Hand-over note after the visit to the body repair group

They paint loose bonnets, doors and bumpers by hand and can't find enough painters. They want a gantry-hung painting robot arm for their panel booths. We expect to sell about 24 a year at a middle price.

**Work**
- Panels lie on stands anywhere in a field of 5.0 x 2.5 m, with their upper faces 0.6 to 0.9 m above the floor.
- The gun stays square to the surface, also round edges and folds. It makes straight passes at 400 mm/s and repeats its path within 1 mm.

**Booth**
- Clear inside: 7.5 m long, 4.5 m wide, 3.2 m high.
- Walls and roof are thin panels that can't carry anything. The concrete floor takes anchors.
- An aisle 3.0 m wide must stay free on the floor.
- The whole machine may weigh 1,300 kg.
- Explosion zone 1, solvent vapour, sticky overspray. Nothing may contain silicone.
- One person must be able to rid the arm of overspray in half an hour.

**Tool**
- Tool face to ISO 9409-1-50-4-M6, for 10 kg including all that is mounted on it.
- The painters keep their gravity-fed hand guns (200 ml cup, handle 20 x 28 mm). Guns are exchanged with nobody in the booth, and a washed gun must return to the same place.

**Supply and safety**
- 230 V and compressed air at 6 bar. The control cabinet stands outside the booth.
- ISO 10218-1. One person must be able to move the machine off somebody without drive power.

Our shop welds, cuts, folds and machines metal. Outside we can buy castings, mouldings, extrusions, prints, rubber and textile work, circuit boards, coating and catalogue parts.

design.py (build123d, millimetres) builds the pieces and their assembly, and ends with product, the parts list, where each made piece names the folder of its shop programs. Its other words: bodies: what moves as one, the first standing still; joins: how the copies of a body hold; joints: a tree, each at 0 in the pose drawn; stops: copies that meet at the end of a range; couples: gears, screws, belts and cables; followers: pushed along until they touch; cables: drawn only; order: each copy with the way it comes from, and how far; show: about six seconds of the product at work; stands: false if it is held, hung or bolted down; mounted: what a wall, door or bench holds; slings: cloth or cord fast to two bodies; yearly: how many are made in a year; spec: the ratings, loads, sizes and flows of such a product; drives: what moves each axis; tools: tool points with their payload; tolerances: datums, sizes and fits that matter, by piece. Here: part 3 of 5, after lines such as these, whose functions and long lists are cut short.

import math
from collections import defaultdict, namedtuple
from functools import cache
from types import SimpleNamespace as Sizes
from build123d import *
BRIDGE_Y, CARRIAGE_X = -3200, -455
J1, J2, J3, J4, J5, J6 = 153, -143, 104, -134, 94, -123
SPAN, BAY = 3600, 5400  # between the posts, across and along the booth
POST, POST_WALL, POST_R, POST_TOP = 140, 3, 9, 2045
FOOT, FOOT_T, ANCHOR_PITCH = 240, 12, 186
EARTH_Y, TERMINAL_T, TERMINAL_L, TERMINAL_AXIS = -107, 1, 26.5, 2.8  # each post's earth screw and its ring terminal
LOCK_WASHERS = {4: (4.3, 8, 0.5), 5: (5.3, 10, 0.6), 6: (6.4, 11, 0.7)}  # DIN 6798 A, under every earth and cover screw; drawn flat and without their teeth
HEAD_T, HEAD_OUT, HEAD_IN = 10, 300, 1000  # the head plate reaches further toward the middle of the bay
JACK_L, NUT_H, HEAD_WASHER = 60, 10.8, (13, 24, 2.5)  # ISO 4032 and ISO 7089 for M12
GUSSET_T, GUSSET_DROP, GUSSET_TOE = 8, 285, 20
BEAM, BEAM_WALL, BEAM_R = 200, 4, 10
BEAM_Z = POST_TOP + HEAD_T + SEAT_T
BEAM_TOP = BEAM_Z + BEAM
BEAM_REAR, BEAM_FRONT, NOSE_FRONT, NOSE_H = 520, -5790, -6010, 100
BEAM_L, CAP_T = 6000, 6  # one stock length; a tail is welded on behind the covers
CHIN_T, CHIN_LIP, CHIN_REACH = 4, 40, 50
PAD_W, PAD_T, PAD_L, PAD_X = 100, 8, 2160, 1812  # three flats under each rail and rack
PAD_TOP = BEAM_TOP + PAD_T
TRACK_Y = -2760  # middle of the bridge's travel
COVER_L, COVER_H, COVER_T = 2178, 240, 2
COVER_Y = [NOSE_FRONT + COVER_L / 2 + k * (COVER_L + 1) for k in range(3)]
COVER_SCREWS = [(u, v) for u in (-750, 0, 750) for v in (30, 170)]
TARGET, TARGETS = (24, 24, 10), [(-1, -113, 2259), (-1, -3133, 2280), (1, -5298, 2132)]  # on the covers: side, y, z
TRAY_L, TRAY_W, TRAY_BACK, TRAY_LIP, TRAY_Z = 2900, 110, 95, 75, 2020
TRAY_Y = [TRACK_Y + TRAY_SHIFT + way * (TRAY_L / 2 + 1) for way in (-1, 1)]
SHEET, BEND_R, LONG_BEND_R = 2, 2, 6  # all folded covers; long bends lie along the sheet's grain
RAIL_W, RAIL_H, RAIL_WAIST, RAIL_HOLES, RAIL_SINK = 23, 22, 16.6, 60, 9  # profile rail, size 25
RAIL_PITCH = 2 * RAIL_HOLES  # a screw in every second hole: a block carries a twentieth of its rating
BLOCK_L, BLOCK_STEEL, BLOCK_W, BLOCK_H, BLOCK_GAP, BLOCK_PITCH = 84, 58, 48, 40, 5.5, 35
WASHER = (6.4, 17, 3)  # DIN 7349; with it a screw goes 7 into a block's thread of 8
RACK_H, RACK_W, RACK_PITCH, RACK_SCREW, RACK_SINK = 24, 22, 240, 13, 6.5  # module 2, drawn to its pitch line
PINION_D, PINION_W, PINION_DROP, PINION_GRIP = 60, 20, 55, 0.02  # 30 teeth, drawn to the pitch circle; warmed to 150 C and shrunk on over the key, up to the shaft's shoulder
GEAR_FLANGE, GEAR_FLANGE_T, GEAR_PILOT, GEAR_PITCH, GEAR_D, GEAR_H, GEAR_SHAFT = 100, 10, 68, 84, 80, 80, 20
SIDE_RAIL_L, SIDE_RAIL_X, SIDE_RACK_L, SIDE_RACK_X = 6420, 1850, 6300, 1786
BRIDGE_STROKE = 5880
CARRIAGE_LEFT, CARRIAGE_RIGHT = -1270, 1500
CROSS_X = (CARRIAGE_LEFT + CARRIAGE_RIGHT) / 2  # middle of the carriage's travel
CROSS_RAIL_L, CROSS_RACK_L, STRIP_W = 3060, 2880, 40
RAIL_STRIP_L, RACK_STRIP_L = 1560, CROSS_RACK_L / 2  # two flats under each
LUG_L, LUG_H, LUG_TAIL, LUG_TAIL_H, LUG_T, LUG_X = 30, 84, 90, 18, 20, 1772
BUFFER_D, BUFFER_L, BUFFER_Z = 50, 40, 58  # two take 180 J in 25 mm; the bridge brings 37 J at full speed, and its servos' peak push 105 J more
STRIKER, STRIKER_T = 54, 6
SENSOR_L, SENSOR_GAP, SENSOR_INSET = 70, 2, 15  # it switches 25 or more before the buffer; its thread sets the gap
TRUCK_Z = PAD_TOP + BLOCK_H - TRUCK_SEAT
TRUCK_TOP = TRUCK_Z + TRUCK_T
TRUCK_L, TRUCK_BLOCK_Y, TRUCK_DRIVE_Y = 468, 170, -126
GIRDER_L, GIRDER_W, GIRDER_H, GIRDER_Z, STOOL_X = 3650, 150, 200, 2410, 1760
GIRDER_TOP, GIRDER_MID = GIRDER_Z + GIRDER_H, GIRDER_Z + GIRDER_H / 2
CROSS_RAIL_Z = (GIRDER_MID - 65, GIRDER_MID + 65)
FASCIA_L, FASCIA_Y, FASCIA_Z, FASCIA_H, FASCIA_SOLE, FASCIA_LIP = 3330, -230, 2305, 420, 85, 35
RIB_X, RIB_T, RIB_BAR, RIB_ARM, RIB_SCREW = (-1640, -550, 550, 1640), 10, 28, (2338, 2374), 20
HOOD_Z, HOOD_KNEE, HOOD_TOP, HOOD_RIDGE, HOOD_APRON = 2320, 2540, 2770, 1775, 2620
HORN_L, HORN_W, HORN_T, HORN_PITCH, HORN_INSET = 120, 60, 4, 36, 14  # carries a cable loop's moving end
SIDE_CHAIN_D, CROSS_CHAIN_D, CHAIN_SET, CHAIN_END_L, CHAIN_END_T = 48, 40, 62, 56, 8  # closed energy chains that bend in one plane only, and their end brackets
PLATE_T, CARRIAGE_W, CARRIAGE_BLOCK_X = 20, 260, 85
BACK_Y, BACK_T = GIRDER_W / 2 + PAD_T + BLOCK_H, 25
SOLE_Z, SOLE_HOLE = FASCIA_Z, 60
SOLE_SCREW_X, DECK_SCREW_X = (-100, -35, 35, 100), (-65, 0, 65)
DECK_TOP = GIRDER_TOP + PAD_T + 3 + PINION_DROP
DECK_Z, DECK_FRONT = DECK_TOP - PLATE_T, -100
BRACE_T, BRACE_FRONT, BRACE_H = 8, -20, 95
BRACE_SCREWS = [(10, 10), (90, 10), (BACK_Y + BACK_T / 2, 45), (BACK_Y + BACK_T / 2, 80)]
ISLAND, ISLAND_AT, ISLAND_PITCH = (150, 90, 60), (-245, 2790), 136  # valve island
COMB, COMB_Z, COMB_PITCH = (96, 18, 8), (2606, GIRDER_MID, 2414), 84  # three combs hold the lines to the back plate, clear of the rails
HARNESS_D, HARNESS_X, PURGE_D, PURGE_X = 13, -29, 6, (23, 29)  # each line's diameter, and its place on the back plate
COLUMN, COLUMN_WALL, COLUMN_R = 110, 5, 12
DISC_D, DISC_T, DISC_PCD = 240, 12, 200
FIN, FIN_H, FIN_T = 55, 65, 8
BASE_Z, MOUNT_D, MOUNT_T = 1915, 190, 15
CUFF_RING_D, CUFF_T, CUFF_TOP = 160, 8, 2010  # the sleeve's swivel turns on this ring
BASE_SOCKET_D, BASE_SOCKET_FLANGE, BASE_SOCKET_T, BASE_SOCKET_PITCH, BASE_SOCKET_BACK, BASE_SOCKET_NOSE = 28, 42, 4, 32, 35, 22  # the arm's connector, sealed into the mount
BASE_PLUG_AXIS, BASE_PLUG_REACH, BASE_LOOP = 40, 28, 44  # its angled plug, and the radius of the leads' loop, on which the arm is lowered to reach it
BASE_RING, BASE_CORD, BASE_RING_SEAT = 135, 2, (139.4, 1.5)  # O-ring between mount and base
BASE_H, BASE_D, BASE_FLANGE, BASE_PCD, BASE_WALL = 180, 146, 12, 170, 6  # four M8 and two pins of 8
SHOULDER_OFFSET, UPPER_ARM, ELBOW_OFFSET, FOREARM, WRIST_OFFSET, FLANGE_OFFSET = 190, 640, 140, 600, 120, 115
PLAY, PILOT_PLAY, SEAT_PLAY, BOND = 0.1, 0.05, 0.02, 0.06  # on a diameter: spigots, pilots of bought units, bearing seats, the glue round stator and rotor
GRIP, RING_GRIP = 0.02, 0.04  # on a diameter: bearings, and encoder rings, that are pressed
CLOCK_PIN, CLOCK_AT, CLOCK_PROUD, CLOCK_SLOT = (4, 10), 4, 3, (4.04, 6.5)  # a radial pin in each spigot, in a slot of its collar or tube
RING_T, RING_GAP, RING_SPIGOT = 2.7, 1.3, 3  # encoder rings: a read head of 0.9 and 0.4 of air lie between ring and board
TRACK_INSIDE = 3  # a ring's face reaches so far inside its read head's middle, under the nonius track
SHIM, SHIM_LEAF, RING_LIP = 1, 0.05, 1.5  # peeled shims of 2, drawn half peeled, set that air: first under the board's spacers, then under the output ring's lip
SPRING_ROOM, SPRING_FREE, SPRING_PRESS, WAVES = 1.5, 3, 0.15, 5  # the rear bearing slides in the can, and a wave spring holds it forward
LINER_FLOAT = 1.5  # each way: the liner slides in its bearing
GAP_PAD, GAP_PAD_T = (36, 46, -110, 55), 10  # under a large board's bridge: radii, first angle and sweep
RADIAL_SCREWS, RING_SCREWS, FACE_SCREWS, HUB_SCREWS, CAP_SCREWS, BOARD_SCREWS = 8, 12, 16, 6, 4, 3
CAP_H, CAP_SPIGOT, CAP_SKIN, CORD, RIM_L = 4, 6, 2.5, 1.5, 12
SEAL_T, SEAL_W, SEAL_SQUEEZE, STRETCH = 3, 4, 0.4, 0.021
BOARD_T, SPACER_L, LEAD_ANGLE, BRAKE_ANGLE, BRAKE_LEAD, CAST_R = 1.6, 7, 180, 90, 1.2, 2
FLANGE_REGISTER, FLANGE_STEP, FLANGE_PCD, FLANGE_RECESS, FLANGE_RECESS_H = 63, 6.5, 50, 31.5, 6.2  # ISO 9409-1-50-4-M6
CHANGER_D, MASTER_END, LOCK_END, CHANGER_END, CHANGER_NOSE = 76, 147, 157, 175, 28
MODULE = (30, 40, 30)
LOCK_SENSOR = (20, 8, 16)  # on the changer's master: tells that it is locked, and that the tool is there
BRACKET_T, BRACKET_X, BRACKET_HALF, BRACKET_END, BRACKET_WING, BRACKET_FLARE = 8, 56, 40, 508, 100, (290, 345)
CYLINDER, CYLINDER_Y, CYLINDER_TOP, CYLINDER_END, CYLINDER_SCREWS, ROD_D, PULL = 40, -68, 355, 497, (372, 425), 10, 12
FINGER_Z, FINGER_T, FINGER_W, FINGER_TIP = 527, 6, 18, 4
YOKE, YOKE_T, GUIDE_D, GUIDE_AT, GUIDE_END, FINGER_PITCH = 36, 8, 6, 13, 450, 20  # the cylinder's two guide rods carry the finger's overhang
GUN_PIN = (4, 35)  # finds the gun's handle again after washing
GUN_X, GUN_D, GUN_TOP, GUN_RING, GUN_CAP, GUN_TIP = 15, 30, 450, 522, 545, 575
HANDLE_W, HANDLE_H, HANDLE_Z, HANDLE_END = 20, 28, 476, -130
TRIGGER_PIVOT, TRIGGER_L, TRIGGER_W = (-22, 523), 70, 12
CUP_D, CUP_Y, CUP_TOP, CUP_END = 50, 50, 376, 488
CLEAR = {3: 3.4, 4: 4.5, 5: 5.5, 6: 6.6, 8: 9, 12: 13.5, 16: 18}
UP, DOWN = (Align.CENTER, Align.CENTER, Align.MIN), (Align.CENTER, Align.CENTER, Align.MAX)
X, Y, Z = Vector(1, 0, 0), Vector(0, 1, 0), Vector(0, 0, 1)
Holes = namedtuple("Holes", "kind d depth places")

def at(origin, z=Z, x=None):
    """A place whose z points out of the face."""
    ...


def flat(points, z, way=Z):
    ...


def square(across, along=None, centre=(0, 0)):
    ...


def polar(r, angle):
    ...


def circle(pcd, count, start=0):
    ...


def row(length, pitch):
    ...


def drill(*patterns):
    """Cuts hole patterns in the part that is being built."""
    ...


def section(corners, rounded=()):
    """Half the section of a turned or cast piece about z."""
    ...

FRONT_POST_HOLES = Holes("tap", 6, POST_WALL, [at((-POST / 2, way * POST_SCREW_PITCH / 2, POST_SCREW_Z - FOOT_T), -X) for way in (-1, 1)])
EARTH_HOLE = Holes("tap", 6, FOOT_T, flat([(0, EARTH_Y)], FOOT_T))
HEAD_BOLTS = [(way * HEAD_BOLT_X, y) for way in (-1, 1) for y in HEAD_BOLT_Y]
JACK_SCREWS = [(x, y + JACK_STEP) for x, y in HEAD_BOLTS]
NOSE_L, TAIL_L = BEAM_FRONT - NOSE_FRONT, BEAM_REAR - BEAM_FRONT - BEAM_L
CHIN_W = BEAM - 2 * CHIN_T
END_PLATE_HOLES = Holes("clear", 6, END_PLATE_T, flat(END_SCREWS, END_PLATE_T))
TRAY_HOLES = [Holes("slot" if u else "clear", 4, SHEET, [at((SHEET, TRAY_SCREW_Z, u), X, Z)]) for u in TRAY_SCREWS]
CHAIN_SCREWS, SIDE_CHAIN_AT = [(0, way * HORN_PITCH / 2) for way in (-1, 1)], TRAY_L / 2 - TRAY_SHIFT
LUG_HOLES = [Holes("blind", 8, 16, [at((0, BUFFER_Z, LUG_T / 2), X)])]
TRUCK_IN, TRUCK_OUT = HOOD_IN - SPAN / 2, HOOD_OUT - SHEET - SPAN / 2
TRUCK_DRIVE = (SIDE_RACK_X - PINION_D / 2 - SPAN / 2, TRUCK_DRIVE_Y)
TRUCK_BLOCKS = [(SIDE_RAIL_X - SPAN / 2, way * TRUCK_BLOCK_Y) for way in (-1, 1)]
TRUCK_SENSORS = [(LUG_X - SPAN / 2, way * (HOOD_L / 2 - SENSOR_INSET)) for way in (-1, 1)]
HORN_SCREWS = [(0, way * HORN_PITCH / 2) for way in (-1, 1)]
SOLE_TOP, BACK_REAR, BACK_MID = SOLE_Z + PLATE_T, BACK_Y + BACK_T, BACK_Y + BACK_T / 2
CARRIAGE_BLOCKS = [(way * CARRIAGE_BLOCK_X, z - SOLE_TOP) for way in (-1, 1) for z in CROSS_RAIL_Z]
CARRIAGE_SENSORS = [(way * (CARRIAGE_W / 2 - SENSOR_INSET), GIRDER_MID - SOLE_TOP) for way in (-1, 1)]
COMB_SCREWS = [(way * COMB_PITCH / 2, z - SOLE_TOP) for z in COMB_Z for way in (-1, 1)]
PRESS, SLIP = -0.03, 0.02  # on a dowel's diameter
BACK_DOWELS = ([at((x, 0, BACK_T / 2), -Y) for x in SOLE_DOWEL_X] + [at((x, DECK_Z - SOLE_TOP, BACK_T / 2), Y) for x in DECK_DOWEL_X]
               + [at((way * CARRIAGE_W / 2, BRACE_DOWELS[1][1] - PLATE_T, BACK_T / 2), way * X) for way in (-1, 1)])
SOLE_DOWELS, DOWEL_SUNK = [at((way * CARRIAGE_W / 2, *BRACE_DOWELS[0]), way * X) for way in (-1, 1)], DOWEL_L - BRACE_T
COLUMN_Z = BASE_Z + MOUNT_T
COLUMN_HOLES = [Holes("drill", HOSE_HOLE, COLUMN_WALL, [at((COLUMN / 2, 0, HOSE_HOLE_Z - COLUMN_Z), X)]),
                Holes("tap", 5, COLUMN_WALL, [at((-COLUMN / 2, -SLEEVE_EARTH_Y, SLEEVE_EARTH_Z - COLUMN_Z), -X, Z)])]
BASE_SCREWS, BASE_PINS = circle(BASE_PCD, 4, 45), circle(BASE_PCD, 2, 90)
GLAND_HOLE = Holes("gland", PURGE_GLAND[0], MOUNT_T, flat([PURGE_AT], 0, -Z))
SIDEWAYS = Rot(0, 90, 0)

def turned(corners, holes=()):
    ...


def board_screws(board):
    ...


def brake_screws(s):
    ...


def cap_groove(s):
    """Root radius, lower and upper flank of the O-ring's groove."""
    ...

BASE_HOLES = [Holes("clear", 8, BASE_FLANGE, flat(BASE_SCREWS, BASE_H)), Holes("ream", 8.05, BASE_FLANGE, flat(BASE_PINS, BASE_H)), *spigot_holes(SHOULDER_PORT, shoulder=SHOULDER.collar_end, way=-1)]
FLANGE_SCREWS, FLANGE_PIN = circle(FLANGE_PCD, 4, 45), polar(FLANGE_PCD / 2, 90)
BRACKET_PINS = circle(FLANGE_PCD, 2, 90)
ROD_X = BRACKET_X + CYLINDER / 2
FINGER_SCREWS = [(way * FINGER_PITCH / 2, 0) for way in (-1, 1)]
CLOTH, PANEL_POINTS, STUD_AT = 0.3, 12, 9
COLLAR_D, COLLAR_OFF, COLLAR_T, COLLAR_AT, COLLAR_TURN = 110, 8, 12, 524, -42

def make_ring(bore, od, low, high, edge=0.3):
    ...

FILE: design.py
# ---- Bought parts of a joint, in the joint's coordinates
def reducer_threads(s):
    return (Holes("tap", s.gear.face_bolt[0], 1.5 * s.gear.face_bolt[0], flat(circle(s.gear.face_pcd, FACE_SCREWS), s.out)),
            Holes("tap", s.gear.hub_bolt[0], 5, flat(circle(s.gear.hub_pcd, HUB_SCREWS), s.hub, -Z)))


def make_reducer_housing(s):
    g, low, top = s.gear, s.seat - s.gear.depth, s.out - 3
    shaft, race = g.shaft / 2 + 0.03, g.face / 2 + 0.03
    return turned([(shaft, low), (g.body / 2, low, 0.8), (g.body / 2, s.seat), (g.od / 2, s.seat, 0.3), (g.od / 2, s.seat + g.flange, 0.3), (g.body / 2, s.seat + g.flange), (g.body / 2, top, 0.8),
                   (race, top), (race, s.seat + 10.05), (race + 1, s.seat + 10.05), (race + 1, s.seat + 1.95), (shaft + 2, s.seat + 1.95), (shaft + 2, s.seat - 4.05), (shaft, s.seat - 4.05)],
                  [Holes("drill", g.bolt[0] + 0.5, g.flange, flat(circle(g.pcd, RING_SCREWS), s.seat + g.flange))])


def make_reducer_output(s):
    """Turns on the unit's crossed roller bearing."""
    shaft, r = s.gear.shaft / 2 + 0.45, s.gear.face / 2
    return turned([(shaft, s.seat + 2), (r + 1, s.seat + 2), (r + 1, s.seat + 10), (r, s.seat + 10), (r, s.out, 0.5), (shaft, s.out)], reducer_threads(s)[:1])


def make_wave_generator(s):
    g, neck = s.gear, s.seat - s.gear.depth - 0.1
    return turned([(g.bore / 2, s.hub), (g.hub / 2, s.hub, 0.4), (g.hub / 2, neck), (g.shaft / 2, neck), (g.shaft / 2, s.seat - 4), (g.shaft / 2 + 1.8, s.seat - 4), (g.shaft / 2 + 1.8, s.seat + 1.5),
                   (g.shaft / 2, s.seat + 1.5), (g.shaft / 2, s.out + 1, 0.5), (g.bore / 2, s.out + 1)], reducer_threads(s)[1:])


def make_stator(s):
    m = s.motor
    out, inner, top, end = m.od / 2 - m.rim, m.gap / 2 + 1.3, s.stack_top + m.overhang, s.stack_end - m.overhang
    with BuildPart() as stator:
        revolve(section([(inner, end, 1), (out, end, 0.5), (out, s.stack_end), (m.od / 2, s.stack_end, 0.4), (m.od / 2, s.stack_top, 0.4), (out, s.stack_top), (out, top, 1), (inner, top, 1),
                         (inner, s.stack_top), (m.gap / 2, s.stack_top), (m.gap / 2, s.stack_end), (inner, s.stack_end)]), Axis.Z)
        with Locations((0, 0, top)), PolarLocations((out + inner) / 2, 18):
            Box(out - inner + 2, 1, 1.5 * m.overhang, mode=Mode.SUBTRACT)  # between the coils
    return stator.part


def make_rotor(s):
    return make_ring(s.motor.bore, s.motor.gap - 1.2, s.stack_end - 2, s.stack_top + 2)


def make_inner_ring(b):
    """With its balls, from z = 0."""
    mid = (b.d + b.od) / 4
    return turned([(b.d / 2, 0, 0.3), (mid - 0.6, 0), (mid - 0.6, b.width * 0.3), (mid + 1.2, b.width * 0.3), (mid + 1.2, b.width * 0.7), (mid - 0.6, b.width * 0.7), (mid - 0.6, b.width), (b.d / 2, b.width, 0.3)])


def make_outer_ring(b):
    mid, low, high = (b.d + b.od) / 4, b.width * 0.3 - 0.02, b.width * 0.7 + 0.02
    return turned([(mid + 0.3, 0), (b.od / 2, 0, 0.3), (b.od / 2, b.width, 0.3), (mid + 0.3, b.width), (mid + 0.3, high), (mid + 1.22, high), (mid + 1.22, low), (mid + 0.3, low)])


def make_wave_spring(s):
    """Drawn a little into the bearing's outer ring and the brake's face."""
    bore, od, t, _ = s.spring
    wave = (SPRING_ROOM - t) / 2 + SPRING_PRESS
    rims = [Edge.make_spline([(*polar(d / 2, angle), s.can_end + (SPRING_ROOM - t) / 2 + polar(wave, WAVES * angle)[0]) for angle in range(0, 360, 9)], periodic=True) for d in (bore, od)]
    with BuildPart() as spring:
        extrude(Face.make_surface_from_curves(*rims), t, Z)
    return spring.part


def make_brake_body(s):
    """The motor's leads lie in an open slot in its rim."""
    bore, pocket, disc_top = s.bearing.d / 2 + 3, s.brake_pocket, s.can_end - 2
    with BuildPart() as brake:
        revolve(section([(bore, s.brake_end), (s.brake_d / 2, s.brake_end, 0.5), (s.brake_d / 2, s.can_end, 0.5), (bore, s.can_end),
                         (bore, disc_top + 0.1), (pocket, disc_top + 0.1), (pocket, disc_top - 2.1), (bore, disc_top - 2.1)]), Axis.Z)
        drill(Holes("clear", 3, s.brake_l, flat(board_screws(s.board) + brake_screws(s), s.can_end)))
        with BuildSketch(Plane.XY.offset(s.brake_end)):
            with Locations(polar(s.lead_r + 10, LEAD_ANGLE)):
                SlotCenterToCenter(20, s.lead_slot)
        extrude(amount=s.brake_l, mode=Mode.SUBTRACT)
    return brake.part


def make_brake_disc(s):
    """Floats on the shaft's flats."""
    hub, rim, top = s.bearing.d / 2 + 2, s.brake_pocket - 0.4, s.can_end - 2
    with BuildPart() as disc_:
        revolve(section([(0, s.brake_end + 1), (hub, s.brake_end + 1, 0.3), (hub, top - 2), (rim, top - 2), (rim, top), (hub, top), (hub, top + 1, 0.3), (0, top + 1)]), Axis.Z)
        with BuildSketch(Plane.XY.offset(s.brake_end)):
            Circle((s.bearing.d - PLAY) / 2)
            Rectangle(s.bearing.d, s.flats + PLAY, mode=Mode.INTERSECT)
        extrude(amount=s.brake_l, mode=Mode.SUBTRACT)
    return disc_.part


def make_motor_ring(s):
    """Pressed into the shaft's mouth; it overhangs the shaft, so that a puller grips it."""
    bore, spigot, r, face = s.steady.od / 2 - 2, (s.steady.od - GRIP + RING_GRIP) / 2, s.board.rings[0] / 2, s.shaft_end - RING_T
    eye = min(bore, s.board.tracks[0].r - TRACK_INSIDE)
    step = [(bore, s.shaft_end), (eye, s.shaft_end)] if eye < bore else []
    return turned([(eye, face, 0.3), (r, face, 0.3), (r, s.shaft_end, 0.3), (spigot, s.shaft_end), (spigot, s.steady_end, 0.3), (bore, s.steady_end), *step])


def make_output_ring(s):
    """Its lip seats on a shim on the liner's end; it pulls off to let the board out, and the liner's flat finds it again."""
    bore, hub, r, face = (s.steady.d - SEAT_PLAY - RING_GRIP) / 2, s.steady.d / 2 + 1.5, s.board.rings[1] / 2, s.tube_end + RING_T
    seat, mouth = s.tube_end - SHIM, s.steady_end - LINER_FLOAT
    lead_in = [(bore + PLAY, mouth, 0.3), (bore + PLAY, face + RING_SPIGOT), (bore, face + RING_SPIGOT - 1)]  # only the last few millimetres grip
    with BuildPart() as ring:
        revolve(section([(s.tube_bore / 2, seat - RING_LIP, 0.8), (hub, seat - RING_LIP, 0.3), (hub, s.tube_end), (r, s.tube_end, 0.3), (r, face, 0.3), (hub, face), (hub, mouth, 0.3),
                         *lead_in, (bore, seat), (s.tube_bore / 2, seat)]), Axis.Z)
        with Locations((0, s.liner_flat + 0.52, seat)):
            Box(s.steady.d * 0.5, 1, RING_T + SHIM - 0.3, align=UP)
    return ring.part


def make_ring_shim(s):
    return make_ring(s.tube_bore, 2 * s.liner_flat, s.tube_end - SHIM, s.tube_end, 0.1)


def make_gap_pad():
    """Free of strain: the board squeezes it by a fifth."""
    inner, outer, _, sweep = GAP_PAD
    with BuildPart() as pad:
        revolve(section([(inner, -GAP_PAD_T), (outer, -GAP_PAD_T), (outer, 0), (inner, 0)]), Axis.Z, sweep)
    return pad.part


def make_gap_seal(s):
    """Free of strain: it is stretched on to the collar, and its lip presses on the housing's face; drawn as a plain ring"""
    return make_ring(s.seal_bore, s.collar + 1, s.front - SEAL_SQUEEZE, s.front + SEAL_T)


def o_ring_bore(s):
    return round(2 * cap_groove(s)[0], 1)


def make_o_ring(bore, cord=CORD):
    with BuildPart() as ring:
        Torus((bore + cord) / 2, cord / 2)
    return ring.part


def make_socket(socket):
    deep, wide, high = socket.size
    with BuildPart() as body:
        Box(deep, wide, high, align=UP)
        chamfer(body.edges().filter_by(Axis.Z).group_by(Axis.Y)[0], deep / 4)  # the key
    return body.part


def make_gland(thread, flats, high, bore):
    """Body, seal and dome nut as one"""
    with BuildPart() as gland:
        revolve(section([(bore / 2, -7), (thread / 2, -7, 0.7), (thread / 2, 0), (flats / 2 - 1, 0), (flats / 2 - 1, high, 2), (bore / 2, high)]), Axis.Z)
        for low in (0, 0.35 * high):
            with BuildSketch(Plane.XY.offset(low)):
                RegularPolygon(flats / 2, 6, major_radius=False)
                Circle(bore / 2, mode=Mode.SUBTRACT)
            extrude(amount=0.27 * high)
    return gland.part


def make_base_socket():
    """Its flange and gasket lie on z = 0; the gantry's cable enters its back. Contacts and key aren't drawn"""
    r = BASE_SOCKET_D / 2
    with BuildPart() as socket:
        with BuildSketch():
            RectangleRounded(BASE_SOCKET_FLANGE, BASE_SOCKET_FLANGE, 4)
        extrude(amount=BASE_SOCKET_T)
        revolve(section([(0, -BASE_SOCKET_BACK), (r - 0.5, -BASE_SOCKET_BACK, 3), (r - 0.5, 1), (r, 1), (r, BASE_SOCKET_NOSE, 0.5), (r - 2, BASE_SOCKET_NOSE, 0.5), (r - 2, 8), (0, 8)]), Axis.Z)
        drill(Holes("clear", 4, BASE_SOCKET_T, flat(square(BASE_SOCKET_PITCH), BASE_SOCKET_T)))
    return socket.part


BASE_NUT = BASE_SOCKET_NOSE - 10

def make_base_plug():
    """Coupling nut, insert and angled shell as one"""
    r, nose = BASE_SOCKET_D / 2, BASE_SOCKET_NOSE
    with BuildPart() as plug:
        revolve(section([(0, 9), (r - 2.1, 9, 0.5), (r - 2.1, nose), (r, nose), (r, BASE_NUT), (r + 3, BASE_NUT, 0.5), (r + 3, nose + 5, 1), (r - 1, nose + 5),
                         (r - 1, BASE_PLUG_AXIS + 12, 3), (0, BASE_PLUG_AXIS + 12)]), Axis.Z)
        with Locations(at((0, 0, BASE_PLUG_AXIS), -X)):
            Cylinder(9, BASE_PLUG_REACH, align=UP)
    return plug.part


SOCKET_NOSE, PLUG_END = (3, 10), 32


def make_tool_socket():
    root, tip = SOCKET_NOSE
    return turned([(0, -14), (4, -14, 0.5), (4, 0), (6, 0), (6, root), (4, root), (4, tip), (2.5, tip), (2.5, root + 1), (0, root + 1)])


def make_tool_plug():
    root, tip = SOCKET_NOSE
    return turned([(4, root), (5, root, 0.3), (5, tip + 6, 0.5), (4.5, tip + 6), (3, PLUG_END), (0, PLUG_END), (0, tip + 0.5), (4, tip + 0.5)])


def make_tie(d, width):
    """Drawn tight into a hem of diameter d."""
    with BuildPart() as tie:
        add(make_ring(d + 2 * CLOTH - 0.2, d + 2 * CLOTH + 3.6, width / 2 - 2.5, width / 2 + 2.5))
        with Locations((0, d / 2 + CLOTH + 4, width / 2)):
            Box(9, 6, 7)
    return tie.part


# The tool's lines and the purge's return lie side by side on a link tube: each one's diameter and place; the band's middle lies HOSE_OFF from the tube
HOSES, HOSE_OFF, HOSE_BAND = [(8, -14.5), (4, -8), (4, -3.5), (4, 1), (4, 5.5), (4, 10), (PURGE_D, 15.5)], 8, 42
STRAP_W, STRAP_T = 16, 1.5


def make_hose_strap(d):
    """A band round a link tube, with an eye in which the hoses can slide."""
    with BuildPart() as strap:
        with BuildSketch():
            with Locations((d / 2 + HOSE_OFF - 4, 0)):
                RectangleRounded(22, HOSE_BAND + 2 * STRAP_T, 5)
                RectangleRounded(22 - 2 * STRAP_T, HOSE_BAND, 5 - STRAP_T, mode=Mode.SUBTRACT)
            Circle(d / 2 + STRAP_T)
            Circle(d / 2, mode=Mode.SUBTRACT)
        extrude(amount=STRAP_W / 2, both=True)
    return strap.part


# ---- Bought parts of the tool, in the tool's coordinates
MASTER_SEAT = FLANGE_OFFSET + 10
CHANGER_THREADS = Holes("tap", 6, 12, flat(FLANGE_SCREWS, CHANGER_END))
MODULE_X = CHANGER_D / 2 + MODULE[0] / 2


def make_changer_master():
    with BuildPart() as master:
        pilot = (FLANGE_RECESS - PILOT_PLAY) / 2
        revolve(section([(0, FLANGE_OFFSET - 5), (pilot, FLANGE_OFFSET - 5, 0.5), (pilot, FLANGE_OFFSET), (CHANGER_D / 2, FLANGE_OFFSET, 1), (CHANGER_D / 2, MASTER_END, 1),
                         (CHANGER_NOSE / 2, MASTER_END), (CHANGER_NOSE / 2, CHANGER_END - 3, 4), (0, CHANGER_END - 3)]), Axis.Z)
        with Locations(*flat(FLANGE_SCREWS, MASTER_END)):
            CounterBoreHole(CLEAR[6] / 2, 5.5, MASTER_END - MASTER_SEAT, MASTER_END - FLANGE_OFFSET)
        drill(Holes("dowel", 5.97, 6, flat([FLANGE_PIN], FLANGE_OFFSET, -Z)))
        with Locations((0, 0, MASTER_END)):
            Box(CHANGER_D + 4, MODULE[1] / 2, MODULE[2] / 2, align=DOWN)  # lands for the air modules
    return master.part


def make_changer_ring():
    with BuildPart() as ring:
        add(make_ring(CHANGER_NOSE, CHANGER_D - 4, MASTER_END, LOCK_END, 1))
        with Locations(*flat(FLANGE_SCREWS, LOCK_END)):
            Hole(5.5)
    return ring.part


def make_air_module():
    with BuildPart() as module:
        with Locations((MODULE_X + 2, 0, LOCK_END)):
            Box(*MODULE, align=DOWN)
        chamfer(module.edges().filter_by(Axis.Z), 3)
    return module.part


def make_lock_sensor():
    long, proud, high = LOCK_SENSOR
    with BuildPart() as sensor:
        with BuildSketch(Plane.XY.offset(MASTER_END - 2)):
            RectangleRounded(long, CHANGER_D / 2 + proud, 2, align=(Align.CENTER, Align.MIN))
            Circle(CHANGER_D / 2, mode=Mode.SUBTRACT)
        extrude(amount=-high)
    return sensor.part


def make_changer_plate():
    with BuildPart() as plate:
        add(make_ring(CHANGER_NOSE, CHANGER_D, LOCK_END, CHANGER_END, 1))
        with Locations((0, 0, LOCK_END)), PolarLocations(MODULE_X, 2):
            Box(MODULE[0] + 4, MODULE[1], 14, align=UP)  # one takes over the air, the other the earth
        drill(CHANGER_THREADS, Holes("dowel", 6 + PRESS, 6, flat(BRACKET_PINS, CHANGER_END)))
    return plate.part


CYLINDER_THREADS = [Holes("tap", 5, 7, [at((BRACKET_X, CYLINDER_Y, z), -X) for z in CYLINDER_SCREWS]),
                    Holes("tap", 5, 5, [at((ROD_X, CYLINDER_Y, CYLINDER_TOP), -Z), at((ROD_X, CYLINDER_Y + CYLINDER / 2, CYLINDER_END - 14), Y)])]
ROD_THREAD = Holes("tap", 5, YOKE_T, flat([(ROD_X + x, CYLINDER_Y) for x, _ in FINGER_SCREWS], FINGER_Z))
GUIDE_RODS = [(ROD_X + way * GUIDE_AT, CYLINDER_Y + way * GUIDE_AT) for way in (-1, 1)]
PISTON_D, PISTON_Z = 20, CYLINDER_END - 24


def make_cylinder_body():
    with BuildPart() as body:
        with BuildSketch(Plane.XY.offset(CYLINDER_TOP)):
            with Locations((ROD_X, CYLINDER_Y)):
                RectangleRounded(CYLINDER, CYLINDER, 4)
                with GridLocations(CYLINDER / 2, CYLINDER, 2, 2):
                    Rectangle(4, 6, mode=Mode.SUBTRACT)  # sensor grooves
        extrude(amount=CYLINDER_END - CYLINDER_TOP)
        with Locations((ROD_X, CYLINDER_Y, PISTON_Z - PULL)):
            Cylinder(PISTON_D / 2 + 0.03, PULL + 10, align=UP, mode=Mode.SUBTRACT)
            Cylinder(ROD_D / 2 + 0.03, CYLINDER_END - PISTON_Z + PULL, align=UP, mode=Mode.SUBTRACT)
        drill(*CYLINDER_THREADS, Holes("drill", GUIDE_D + 0.06, CYLINDER_END - GUIDE_END + PULL + 2, flat(GUIDE_RODS, CYLINDER_END)))
    return body.part


def make_cylinder_rod():
    with BuildPart() as rod:
        with Locations((ROD_X, CYLINDER_Y, PISTON_Z)):
            Cylinder(PISTON_D / 2, 10, align=UP)
            Cylinder(ROD_D / 2, FINGER_Z - PISTON_Z, align=UP)
        with BuildSketch(Plane.XY.offset(FINGER_Z)):
            with Locations((ROD_X, CYLINDER_Y)):
                RectangleRounded(YOKE, YOKE, 3)
        extrude(amount=-YOKE_T)
        with Locations(*flat(GUIDE_RODS, GUIDE_END)):
            Cylinder(GUIDE_D / 2, FINGER_Z - GUIDE_END, align=UP)
        drill(ROD_THREAD)
    return rod.part


FITTING_H = 22


def make_push_in_fitting(hose):
    r = hose / 2 + 3
    return turned([(1.3, -4), (2.5, -4, 0.3), (2.5, 0), (r, 0, 0.5), (r, FITTING_H - 5), (r - 1.5, FITTING_H - 5), (r - 1.5, FITTING_H - 2), (r, FITTING_H - 2), (r, FITTING_H),
                   (hose / 2, FITTING_H), (hose / 2, 6), (1.3, 6)])


GUN_AXIS = Pos(GUN_X, 0, 0)
CUP_NECK = GUN_RING - 10
AIR_INLET = Vector(GUN_X + 26, HANDLE_END - 12, HANDLE_Z)


def make_gun_body():
    with BuildPart() as gun:
        add(GUN_AXIS * turned([(0, GUN_TOP - 22), (9, GUN_TOP - 22, 2), (9, GUN_TOP - 6), (5, GUN_TOP - 6), (5, GUN_TOP), (GUN_D / 2, GUN_TOP, 4), (GUN_D / 2, GUN_CAP), (0, GUN_CAP)]))
        with BuildSketch(Plane.XZ):
            with Locations((GUN_X, HANDLE_Z)):
                RectangleRounded(HANDLE_W, HANDLE_H, 5)
        extrude(amount=-HANDLE_END)
        with Locations(at((GUN_X, HANDLE_END, HANDLE_Z), -Y)):
            Cylinder(8, 20, align=UP)  # G1/4 air inlet with its elbow
        with Locations(at(AIR_INLET, X)):
            Cylinder(6.5, AIR_INLET.X - GUN_X, align=DOWN)
        with Locations(at((GUN_X, 0, GUN_TOP + 16), -X)):
            Cylinder(5, 30, align=UP)  # fan knob
        with Locations(at((GUN_X - 28, 0, GUN_TOP + 16), -X)):
            Cylinder(13, 16, align=UP)
        with Locations(at((GUN_X, 0, CUP_NECK), Y)):
            Cylinder(8, CUP_Y + 10, align=UP)  # paint inlet
        with Locations((GUN_X, CUP_Y, CUP_NECK)):
            Cylinder(7, CUP_NECK - CUP_END - 12, align=DOWN)
        with Locations((GUN_X, TRIGGER_PIVOT[0] + 2, TRIGGER_PIVOT[1] - 5)):
            with GridLocations(TRIGGER_W + 3.2, 1, 2, 1):
                Box(3, 18, 20)  # cheeks of the trigger
        with Locations(at((GUN_X, *TRIGGER_PIVOT), X)):
            Cylinder(1.95, TRIGGER_W + 2)
        drill(Holes("drill", GUN_PIN[0] + 0.05, 5, [at((GUN_X + HANDLE_W / 2, CYLINDER_Y, HANDLE_Z), X)]))
    return gun.part


def make_gun_trigger():
    with BuildPart() as trigger:
        with BuildSketch(Plane.YZ.offset(GUN_X)):
            with Locations(TRIGGER_PIVOT):
                Circle(FINGER_Z - TRIGGER_PIVOT[1])
                Rectangle(TRIGGER_L, FINGER_Z - TRIGGER_PIVOT[1], align=(Align.MAX, Align.MIN))
                Circle(2, mode=Mode.SUBTRACT)
        extrude(amount=TRIGGER_W / 2, both=True)
    return trigger.part


def make_gun_ring():
    """Holds the air cap; two wings turn it."""
    with BuildPart() as ring:
        add(GUN_AXIS * make_ring(GUN_D, GUN_D + 12, GUN_CAP - 10, GUN_CAP, 1))
        with Locations((GUN_X, 0, GUN_CAP - 5)), PolarLocations(GUN_D / 2 + 16, 2):
            Box(26, 10, 10)
    return ring.part


def make_air_cap():
    with BuildPart() as cap_:
        add(GUN_AXIS * turned([(0, GUN_CAP), (19, GUN_CAP), (19, GUN_TIP - 12, 3), (2, GUN_TIP - 12), (1.5, GUN_TIP - 10), (0, GUN_TIP - 10)]))
        with Locations((GUN_X, 0, GUN_TIP - 13)), PolarLocations(11.5, 2):
            Cone(4.2, 3, 13, align=UP)  # horns that flatten the jet
    return cap_.part


def make_cup():
    """Vented at its bottom, so that the liner can fold."""
    return turned([(4, CUP_TOP), (CUP_D / 2 - 2, CUP_TOP, 3), (CUP_D / 2, CUP_END), (CUP_D / 2 - 1, CUP_END), (CUP_D / 2 - 3, CUP_TOP + 1, 3), (4, CUP_TOP + 1)])


def make_cup_liner():
    """Filled and bled of air, it folds as the paint goes, and so feeds the gun at any angle"""
    r, low = CUP_D / 2 - 1, CUP_TOP + 2
    return turned([(0, low), (r - 2.5, low, 3), (r, CUP_END), (r - 0.4, CUP_END), (r - 2.9, low + 0.4, 3), (0, low + 0.4)])


def make_cup_lid():
    return turned([(4, CUP_END), (CUP_D / 2, CUP_END), (CUP_D / 2, CUP_END - 6), (CUP_D / 2 + 4, CUP_END - 6, 1), (CUP_D / 2 + 4, CUP_END + 6, 2), (9, CUP_END + 12), (4, CUP_END + 12)])


# ---- Frames. A housing's frame has z along its joint's axis and x along its port; an output's frame goes with the link on the joint's other side
BRIDGE = Pos(0, BRIDGE_Y, 0)
CARRIAGE = Pos(CARRIAGE_X, BRIDGE_Y, 0)
OUTPUT_1 = CARRIAGE * Pos(0, 0, BASE_Z - BASE_H)
HOUSING_1 = OUTPUT_1 * Rot(0, 0, J1)
OUTPUT_2 = HOUSING_1 * Pos(SHOULDER_OFFSET, 0, 0) * Rot(0, -90, 0)
HOUSING_2 = OUTPUT_2 * Rot(0, 0, J2)
HOUSING_3 = HOUSING_2 * Pos(UPPER_ARM, 0, 0) * Rot(0, 0, 180)
OUTPUT_3 = HOUSING_3 * Rot(0, 0, 180 + J3)
BEND = OUTPUT_3 * Pos(0, 0, ELBOW_OFFSET) * Rot(180, 0, 0)
HOUSING_4 = OUTPUT_3 * Pos(FOREARM, 0, ELBOW_OFFSET) * Rot(0, 180, 0)
OUTPUT_4 = HOUSING_4 * Rot(0, 0, J4)
HOUSING_5 = OUTPUT_4 * Pos(0, 0, WRIST_OFFSET) * SIDEWAYS
OUTPUT_5 = HOUSING_5 * Rot(0, 0, J5)
HOUSING_6 = OUTPUT_5 * Pos(0, 0, WRIST_OFFSET) * SIDEWAYS
TOOL = HOUSING_6 * Rot(0, 0, J6)
ARM_PLANE = CARRIAGE * Rot(0, 0, J1 - 180)  # x is sideways, y forward
FOREARM_LINE = BEND * at((0, 0, 0), X, -Z)  # z along the forearm, x to its right
CUFF_COLLAR = FOREARM_LINE * Pos(0, 0, COLLAR_AT) * Rot(0, 0, COLLAR_TURN)
UPPER_STRAPS = [HOUSING_2 * at((x, 0, 0), X, Z) for x in (190, UPPER_ARM - 160)]
FOREARM_STRAPS = [FOREARM_LINE * Pos(0, 0, z) * Rot(0, 0, angle) for z, angle in ((210, 40), (370, 0))]

# ---- Layout, in the order of assembly
places, bodies, stages = defaultdict(list), defaultdict(list), [[]]
joins, joints, couples, drives, cables = [], [], [], [], []
SCREW_NAMES = {"ISO4762": "Cap screw", "ISO7380": "Button screw", "ISO10642": "Countersunk screw", "ISO4017": "Bolt"}
LOCK_WASHER_NAMES = {4: "Lock washer M4", 5: "Lock washer M5", 6: "Lock washer"}
screw_kinds = {}
WORLD = Location()


def point(frame, *p):
    return (frame * Pos(*p)).position


def heading(frame, way=Z):
    return point(frame, *way) - frame.position


def numbers(vector):
    return [round(v, 6) for v in vector]


def place(piece, body, *locations):
    names = [f"{piece}-{len(places[piece]) + k + 1}" for k in range(len(locations))]
    places[piece] += locations
    bodies[body] += names
    return names


def step(names, way=None, travel=0):
    stages[-1].append({"put": names, **({"from": numbers(way), "travel": travel} if stages[-1] and way else {})})


def fit(piece, body, location, way=None, travel=0, join=None):
    """Puts one copy in from the given way; join is (the copy that it is joined to, how)."""
    name, = place(piece, body, location)
    step([name], way, travel)
    if join:
        joins.append([name, *join])
    return name


def aside():
    """What follows is built on the bench, until bring() fetches it."""
    stages.append([])


def bring(label, way, travel):
    steps = stages.pop()
    stages[-1].append({"group": label, "steps": steps})
    step(["@" + label], way, travel)


def screws(standard, size, body, frame, seats, spare=2):
    piece = f"{SCREW_NAMES[standard]} M{size[0]}x{size[1]}"
    screw_kinds[piece] = (standard, *size)
    by_way = defaultdict(list)
    for seat in seats:
        by_way[tuple(numbers(heading(frame * seat)))] += place(piece, body, frame * seat)
    for way, names in by_way.items():
        step(names, way, size[1] + spare)
    return sum(by_way.values(), [])


def earth_screws(size, body, frame, seats):
    """Button screws on toothed washers, which bite into a ring of bare metal: they earth what they hold."""
    for seat in seats:
        fit(LOCK_WASHER_NAMES[size[0]], body, frame * seat, heading(frame * seat), 10)
    screws("ISO7380", size, body, frame, [seat * Pos(0, 0, LOCK_WASHERS[size[0]][2]) for seat in seats])


def clock(piece, body, frame, holes):
    """Presses a pin into each of the piece's spigots."""
    for seat in (frame * h.places[0] for h in holes if h.kind == "ream" and round(h.d) == CLOCK_PIN[0]):
        fit("Clocking pin", body, seat * Pos(0, 0, CLOCK_PROUD - CLOCK_PIN[1]), heading(seat), 12, (piece, "press"))


def spin(name, on, frame, leader, ratio, between):
    """A rotor or pinion that follows its axis through a bought gear."""
    joints.append({"name": name, "type": "hinge", "on": on, "moves": name, "at": numbers(frame.position), "axis": numbers(heading(frame))})
    couples.append({"follows": name, "drive": leader, "ratio": ratio, "between": between, "unit": True})


def build_post(side, y):
    frame, label = Pos(side * SPAN / 2, y, 0) * Rot(0, 0, 180 * (y == 0)), f"post {len(places['Foot plate']) + 1}"
    aside()
    foot = fit("Foot plate", "frame", frame)
    post = fit("Post" if y == 0 else "Supply post" if side < 0 else "Front post", "frame", frame * Pos(0, 0, FOOT_T), Z, 50, (foot, "weld"))
    plate = fit("Head plate", "frame", frame * Pos(0, 0, POST_TOP), Z, 50, (post, "weld"))
    for piece, way in (("Long gusset", 1), ("Short gusset", -1)):
        rib = fit(piece, "frame", frame * at((way * GUSSET_T / 2, way * POST / 2, POST_TOP), -way * X, way * Y), X, 150, (post, "weld"))
        joins.append([rib, plate, "weld"])
    bring(label, Z, 100)
    if y and side > 0:
        screws("ISO4762", (6, 10), "frame", frame * Pos(0, 0, FOOT_T), FRONT_POST_HOLES.places)
    anchors = place("Floor anchor", "frame", *(frame * seat for seat in flat(square(ANCHOR_PITCH), 0)))
    step(anchors, Z, 30)
    earth = frame * EARTH_HOLE.places[0]
    fit("Earth terminal", "frame", earth, Z, 150)
    fit("Lock washer", "frame", earth * Pos(0, 0, TERMINAL_T), Z, 150)
    screws("ISO4762", (6, 10), "frame", earth, [Pos(0, 0, TERMINAL_T + LOCK_WASHERS[6][2])], 150)
    return frame, [foot, *anchors]


def build_side(side, posts):
    x, along = side * SPAN / 2, side * Y
    aside()
    tube = at((x, BEAM_FRONT, BEAM_Z + BEAM / 2), Y, X)
    beam = fit("Left beam" if side < 0 else "Right beam", "frame", tube)
    nose = fit("Beam nose", "frame", at((x, NOSE_FRONT, BEAM_TOP - NOSE_H / 2), Y, X), -Y, 50, (beam, "weld"))
    chin = fit("Beam chin", "frame", at((x - CHIN_W / 2, BEAM_FRONT, BEAM_Z), X, Y), -Z, 110, (beam, "weld"))
    for way in (-1, 1):
        fit("Chin cheek", "frame", at((x + way * (BEAM - CHIN_T) / 2 - CHIN_T / 2, BEAM_FRONT, BEAM_Z), X, Y), way * X, 30, (chin, "weld"))
    cap_frame = at((x, NOSE_FRONT, BEAM_TOP - NOSE_H), -Y, X)
    fit("Nose cap", "frame", cap_frame, -Y, 30, (nose, "weld"))
    tail = fit("Beam tail", "frame", tube * Pos(0, 0, BEAM_L), Y, 30, (beam, "weld"))
    fit("Tail cap", "frame", tube * Pos(0, 0, BEAM_L + TAIL_L), Y, 30, (tail, "weld"))
    for frame in posts:
        fit("Beam seat", "frame", frame * Pos(0, 0, POST_TOP + HEAD_T), -Z, 50, (beam, "weld"))
    pads = [fit("Rail pad", "frame", at((side * PAD_X, TRACK_Y + k * PAD_L, BEAM_TOP), Z, along), Z, 50, (beam, "weld")) for k in (-1, 0, 1)]  # stitch welds
    lugs = [at((side * LUG_X + way * LUG_T / 2, TRACK_Y + way * ((BRIDGE_STROKE + TRUCK_L) / 2 + STRIKER_T + BUFFER_L), PAD_TOP), -way * X, -way * Y) for way in (-1, 1)]
    for lug, seat in zip(lugs, pads[::2]):
        fit("Stop lug", "frame", lug, Z, 50, (seat, "weld"))
    bring("left beam" if side < 0 else "right beam", Z, 100)
    for frame in posts:
        step(place("Lock nut", "frame", *(frame * seat for seat in flat(JACK_SCREWS, POST_TOP, -Z))), -Z, 70)
        screws("ISO4017", (12, JACK_L), "frame", frame, flat(JACK_SCREWS, POST_TOP + HEAD_T - JACK_L, -Z))  # they level the beam
        step(place("Washer", "frame", *(frame * seat for seat in flat(HEAD_BOLTS, POST_TOP, -Z))), -Z, 30)
        screws("ISO4017", (12, 25), "frame", frame, flat(HEAD_BOLTS, POST_TOP - HEAD_WASHER[2], -Z))
    blocks = [at((side * SIDE_RAIL_X, BRIDGE_Y + y, PAD_TOP), Z, along) for _, y in TRUCK_BLOCKS]
    fit_guide("Side", "frame", "bridge", at((side * SIDE_RAIL_X, TRACK_Y, PAD_TOP), Z, along), SIDE_RAIL_L, blocks, Y)
    rack = fit_rack("Side rack", "frame", at((side * SIDE_RACK_X, TRACK_Y, PAD_TOP), Z, along), SIDE_RACK_L)
    for lug in lugs:
        fit("Buffer", "frame", lug * LUG_HOLES[0].places[0], heading(lug, X), 20)
    for piece, y in zip(("Nose cover", "Beam cover", "Tail cover"), COVER_Y):
        cover, face = fit(piece, "frame", at((x - side * (BEAM + COVER_T) / 2 - COVER_T / 2, y, BEAM_Z), X, Y), -side * X, 50), x - side * (BEAM / 2 + COVER_T)
        earth_screws((4, 8), "frame", WORLD, [at((face, y + u, BEAM_Z + v), -side * X) for u, v in COVER_SCREWS])
        for _, u, z in (target for target in TARGETS if target[0] == side and abs(target[1] - y) < COVER_L / 2):
            fit("Target", "frame", at((face, u, z), -side * X, Y), -side * X, 20, (cover, "glue"))
    fit("End plate", "frame", cap_frame * Pos(0, 0, CAP_T), -Y, 30)
    earth_screws((6, 10), "frame", cap_frame * Pos(0, 0, CAP_T), END_PLATE_HOLES.places)
    return rack


def fit_guide(kind, fixed, moving, frame, length, blocks, open_end):
    rail = fit(kind + " rail", fixed, frame, heading(frame), 50)
    screws("ISO4762", (6, 20), fixed, frame, flat([(u, 0) for u in row(length, RAIL_PITCH)], RAIL_H - RAIL_SINK))
    fit(kind + " rail cover", fixed, frame, heading(frame), 20, (rail, "glue"))
    for block in blocks:
        fit(kind + " guide block", moving, block, open_end, round(length / 2 + BLOCK_L + (frame.position - block.position).dot(open_end)))


def fit_rack(piece, body, frame, length):
    name = fit(piece, body, frame, Z, 50)
    screws("ISO4762", (6, 25), body, frame, flat([(u, -RACK_SCREW) for u in row(length, RACK_PITCH)], RACK_H - RACK_SINK))
    return name


def fit_tray(body, frame):
    fit("Cable tray", body, frame, heading(frame, (0, 1, 0)) if body == "bridge" else heading(frame, X), 200)
    earth_screws((4, 8), body, frame, [seat for holes in TRAY_HOLES for seat in holes.places])


def fit_servo(kind, body, frame, label, rack, leader, sense):
    aside()
    unit = place(kind + " servo", body, frame) + place(kind + " servo output", label, frame)
    step(unit)
    fit("Key", label, frame, heading(frame, X), 20)
    pinion = fit("Pinion", label, frame, -Z, 30, (unit[1], "press"))
    bring(label, Z, 300)
    screws("ISO4762", (6, 25), body, frame, flat(square(GEAR_PITCH), GEAR_FLANGE_T))
    spin(label, body, frame, leader, sense * 360 / (math.pi * PINION_D), [pinion, rack])
    return unit


def end_frame(side):
    """One end of the bridge: x points outward, y up."""
    return BRIDGE * at((side * SPAN / 2, 0, HOOD_Z), -side * Y, side * X)


def on_truck(side, points, z, way=Z):
    return [BRIDGE * at((side * (SPAN / 2 + x), side * y, z), way, side * X) for x, y in points]


TRUCK_SENSOR_REACH = TRUCK_TOP - PAD_TOP - LUG_TAIL_H - SENSOR_GAP
CARRIAGE_SENSOR_REACH = BACK_REAR - GIRDER_W / 2 - LUG_TAIL_H - SENSOR_GAP
BRIDGE_TRAY = BRIDGE * at((CROSS_X, -GIRDER_W / 2, RIB_ARM[1]), -X, -Y)
BACK = CARRIAGE * at((0, BACK_REAR, SOLE_TOP), -Y, X)
SIDE_SERVO = {side: on_truck(side, [TRUCK_DRIVE], TRUCK_TOP)[0] for side in (-1, 1)}
UPRIGHT, BASE_SOCKET = CARRIAGE * Pos(0, 0, COLUMN_Z) * Rot(0, 0, 90), CARRIAGE * at((0, 0, BASE_Z), -Z, X)
SLEEVE_EARTH = UPRIGHT * COLUMN_HOLES[1].places[0]
CROSS_SERVO = CARRIAGE * at((0, 0, DECK_TOP), Z, -X)
# A chain's frame lies under its fixed end, with y toward the loop; it turns at reach, rises by rise, and runs back to end
Chain = namedtuple("Chain", "name fixed moving frame d rise stroke end")
SIDE_CHAIN = Chain("Side", "frame", "bridge", Pos(-(SPAN + BEAM) / 2 - CHAIN_SET, TRAY_Y[0] + SIDE_CHAIN_AT, TRAY_Z + SHEET), SIDE_CHAIN_D,
                   TRUCK_Z - TRAY_Z - SHEET, BRIDGE_STROKE, BRIDGE_Y - TRAY_Y[0] - SIDE_CHAIN_AT)
CROSS_CHAIN = Chain("Cross", "bridge", "carriage", BRIDGE * at((CROSS_X, -GIRDER_W / 2 - CHAIN_SET, RIB_ARM[1] + SHEET), Z, -Y), CROSS_CHAIN_D,
                    DECK_Z - HORN_T - RIB_ARM[1] - SHEET - 2 * CHAIN_END_T - CROSS_CHAIN_D, CARRIAGE_RIGHT - CARRIAGE_LEFT, CARRIAGE_X - CROSS_X)


def fit_chain_end(chain, body, frame, under):
    """under is the thickness of the tray or horn that the bracket stands on."""
    fit(chain.name + " chain end", body, frame, heading(frame), 10)
    screws("ISO7380", (5, 6 + under), body, frame, flat(CHAIN_SCREWS, -under, -Z))


def build_bridge(racks):
    aside()
    girder = fit("Girder", "bridge", BRIDGE * at((-GIRDER_L / 2, 0, GIRDER_MID), X, Y))
    for side in (-1, 1):
        stool = fit("Stool", "bridge", BRIDGE * Pos(side * STOOL_X, 0, TRUCK_TOP), -Z, 50, (girder, "weld"))
        truck = fit("Truck", "bridge", on_truck(side, [(0, 0)], TRUCK_Z)[0], -Z, 50, (stool, "weld"))
        for way in (-1, 1):
            fit("Striker", "bridge", BRIDGE * at((side * LUG_X, way * TRUCK_L / 2, PAD_TOP + BUFFER_Z), way * Y, X), way * Y, 20, (truck, "weld"))
    strips = [BRIDGE * at((CROSS_X, GIRDER_W / 2, z), Y, X) for z in CROSS_RAIL_Z]
    for way in (-1, 1):
        for strip in strips:
            fit("Rail strip", "bridge", strip * Pos(way * RAIL_STRIP_L / 2, 0, 0), Y, 50, (girder, "weld"))
        fit("Rack strip", "bridge", BRIDGE * Pos(CROSS_X + way * RACK_STRIP_L / 2, PINION_D / 2 + RACK_SCREW, GIRDER_TOP), Z, 50, (girder, "weld"))
    lugs = [BRIDGE * at((end + way * (CARRIAGE_W / 2 + BUFFER_L), GIRDER_W / 2, GIRDER_MID + way * LUG_T / 2), -way * Z, -way * X) for way, end in ((-1, CARRIAGE_LEFT), (1, CARRIAGE_RIGHT))]
    for lug in lugs:
        fit("Stop lug", "bridge", lug, Y, 50, (girder, "weld"))
    for x in RIB_X:
        fit("Fascia rib", "bridge", BRIDGE * at((x - RIB_T / 2, FASCIA_Y, FASCIA_Z), X, Y), -Z, 340, (girder, "weld"))
    horn = on_truck(-1, [(TRUCK_OUT - HORN_INSET, 0)], TRUCK_Z, -Z)[0]
    fit("Cable horn", "bridge", horn, -Z, 30)
    screws("ISO4762", (5, 16), "bridge", horn, flat(HORN_SCREWS, HORN_T))
    for strip in strips:
        blocks = [strip * Pos(CARRIAGE_X - CROSS_X + way * CARRIAGE_BLOCK_X, 0, PAD_T) for way in (1, -1)]
        fit_guide("Cross", "bridge", "carriage", strip * Pos(0, 0, PAD_T), CROSS_RAIL_L, blocks, -X)
    rack = fit_rack("Cross rack", "bridge", BRIDGE * at((CROSS_X, PINION_D / 2, GIRDER_TOP + PAD_T), Z, -X), CROSS_RACK_L)
    for lug in lugs:
        fit("Buffer", "bridge", lug * LUG_HOLES[0].places[0], heading(lug, X), 20)
    fit_tray("bridge", BRIDGE_TRAY)
    fit_chain_end(CROSS_CHAIN, "bridge", CROSS_CHAIN.frame, SHEET)
    fit_chain_end(SIDE_CHAIN, "bridge", SIDE_CHAIN.frame * Pos(0, SIDE_CHAIN.end, SIDE_CHAIN.rise), HORN_T)
    bring("bridge", Z, 200)
    for side in (-1, 1):
        screws("ISO4762", (6, 25), "bridge", WORLD, on_truck(side, [p for block in TRUCK_BLOCKS for p in square(BLOCK_PITCH, centre=block)], TRUCK_TOP))
        unit = fit_servo("Bridge", "bridge", SIDE_SERVO[side], "left pinion" if side < 0 else "right pinion", racks[side], "bridge travel", -side)
        drives.append({"joint": "bridge travel", "by": unit, "rated": 720, "peak": 2100, "speed": 500, "brake": True})  # 2.4 N m x 10 x 0.9 on a radius of 30, at each end
        for seat in on_truck(side, TRUCK_SENSORS, TRUCK_TOP) if side < 0 else ():
            fit("Bridge limit sensor", "bridge", seat, Z, 60)
    return rack

def build_carriage(rack):
    aside()
    back = fit("Back plate", "carriage", BACK)
    for seat in BACK_DOWELS:
        fit("Dowel", "carriage", BACK * seat * Pos(0, 0, -DOWEL_SUNK), heading(BACK * seat), 20, (back, "press"))
    for z in COMB_Z:
        fit("Hose comb", "carriage", CARRIAGE * at((0, BACK_Y, z + COMB[2] / 2), -Z, X), -Y, 20)
    screws("ISO4762", (4, 35), "carriage", BACK, flat(COMB_SCREWS, 0, -Z))
    bring("back plate", Y, 100)
    seats = flat([p for block in CARRIAGE_BLOCKS for p in square(BLOCK_PITCH, centre=block)], 0, -Z)
    step(place("Thick washer", "carriage", *(BACK * seat for seat in seats)), Y, 10)
    screws("ISO4762", (6, 35), "carriage", BACK, [seat * Pos(0, 0, WASHER[2]) for seat in seats])
    for seat in flat(CARRIAGE_SENSORS, 0, -Z):
        fit("Carriage limit sensor", "carriage", BACK * seat, Y, 80)
    sole = fit("Sole plate", "carriage", CARRIAGE * Pos(0, 0, SOLE_Z), -Z, 50)
    for seat in (CARRIAGE * Pos(0, 0, SOLE_Z) * seat for seat in SOLE_DOWELS):
        fit("Dowel", "carriage", seat * Pos(0, 0, -DOWEL_SUNK), heading(seat), 20, (sole, "press"))
    screws("ISO4762", (8, 35), "carriage", CARRIAGE, flat([(x, BACK_MID) for x in SOLE_SCREW_X], SOLE_Z, -Z))
    for way in (-1, 1):
        fit("Brace", "carriage", CARRIAGE * at((way * (CARRIAGE_W + BRACE_T) / 2 - BRACE_T / 2, 0, SOLE_Z), X, Y), way * X, 30)
        screws("ISO4762", (6, 20), "carriage", CARRIAGE, [at((way * (CARRIAGE_W / 2 + BRACE_T), y, SOLE_Z + v), way * X) for y, v in BRACE_SCREWS])
    aside()
    fit("Deck", "carriage", CARRIAGE * Pos(0, 0, DECK_Z))
    horn = CARRIAGE * at((0, DECK_FRONT + HORN_INSET, DECK_Z), -Z, -Y)
    fit("Cable horn", "carriage", horn, -Z, 30)
    screws("ISO4762", (5, 16), "carriage", horn, flat(HORN_SCREWS, HORN_T))
    fit_chain_end(CROSS_CHAIN, "carriage", CARRIAGE * at((0, -GIRDER_W / 2 - CHAIN_SET, DECK_Z - HORN_T), -Z, Y), HORN_T)
    bring("deck", Z, 300)
    screws("ISO4762", (8, 35), "carriage", CARRIAGE, flat([(x, BACK_MID) for x in DECK_SCREW_X], DECK_TOP))
    unit = fit_servo("Carriage", "carriage", CROSS_SERVO, "cross pinion", rack, "carriage travel", 1)
    drives.append({"joint": "carriage travel", "by": unit, "rated": 380, "peak": 1100, "speed": 500, "brake": True})  # 1.27 N m x 10 x 0.9 on a radius of 30
    island = BACK * Pos(ISLAND_AT[0], ISLAND_AT[1] - SOLE_TOP, BACK_T)
    fit("Valve island", "carriage", island, -Y, 80)
    screws("ISO4762", (6, 20), "carriage", island, flat([(way * ISLAND_PITCH / 2, 0) for way in (-1, 1)], 8))
    aside()
    column = fit("Column", "carriage", UPRIGHT)
    fit("Cuff ring", "carriage", CARRIAGE * Pos(0, 0, CUFF_TOP - CUFF_T), -Z, 100, (column, "weld"))
    top = fit("Column disc", "carriage", CARRIAGE * Pos(0, 0, SOLE_Z - DISC_T), Z, 30, (column, "weld"))
    for k in range(4):
        fin = CARRIAGE * Rot(0, 0, 90 * k) * at((COLUMN / 2, -FIN_T / 2, SOLE_Z - DISC_T), Y, X)
        joins.append([fit("Column fin", "carriage", fin, heading(fin, X), 80, (column, "weld")), top, "weld"])
    mount = fit("Arm mount", "carriage", CARRIAGE * Pos(0, 0, BASE_Z), -Z, 30, (column, "weld"))
    fit("Column grommet", "carriage", UPRIGHT * COLUMN_HOLES[0].places[0], Y, 20, (column, "snap"))
    fit("Purge gland", "carriage", CARRIAGE * Pos(0, 0, BASE_Z) * GLAND_HOLE.places[0], -Z, 20)
    fit("Sleeve earth terminal", "carriage", SLEEVE_EARTH, -Y, 20)
    earth_screws((5, 10), "carriage", SLEEVE_EARTH, [Pos(0, 0, TERMINAL_T)])
    bring("column", -Z, 50)
    screws("ISO4762", (12, 30), "carriage", CARRIAGE, flat(circle(DISC_PCD, 4, 45), SOLE_Z - DISC_T, -Z))
    fit("Base socket", "carriage", BASE_SOCKET, -Z, 50)
    screws("ISO4762", (4, 10), "carriage", BASE_SOCKET, flat(square(BASE_SOCKET_PITCH), BASE_SOCKET_T))
    fit("Base plug", "carriage", BASE_SOCKET, -Z, 30)
    for seat in flat(BASE_PINS, BASE_Z - 8):
        fit("Base pin", "carriage", CARRIAGE * seat, -Z, 20, (mount, "press"))
    aside()
    base = fit("Arm base", "carriage", OUTPUT_1)
    fit("Base O-ring", "carriage", OUTPUT_1 * Pos(0, 0, BASE_H - BASE_RING_SEAT[1] / 2), Z, 10)
    clock(base, "carriage", OUTPUT_1, BASE_HOLES)
    bring("base", -Z, 70)
    screws("ISO4762", (8, 25), "carriage", OUTPUT_1, flat(BASE_SCREWS, BASE_H - BASE_FLANGE, -Z))


def board_frame(s, frame):
    return frame * Pos(0, 0, s.board_top) * Rot(180, 0, 0)
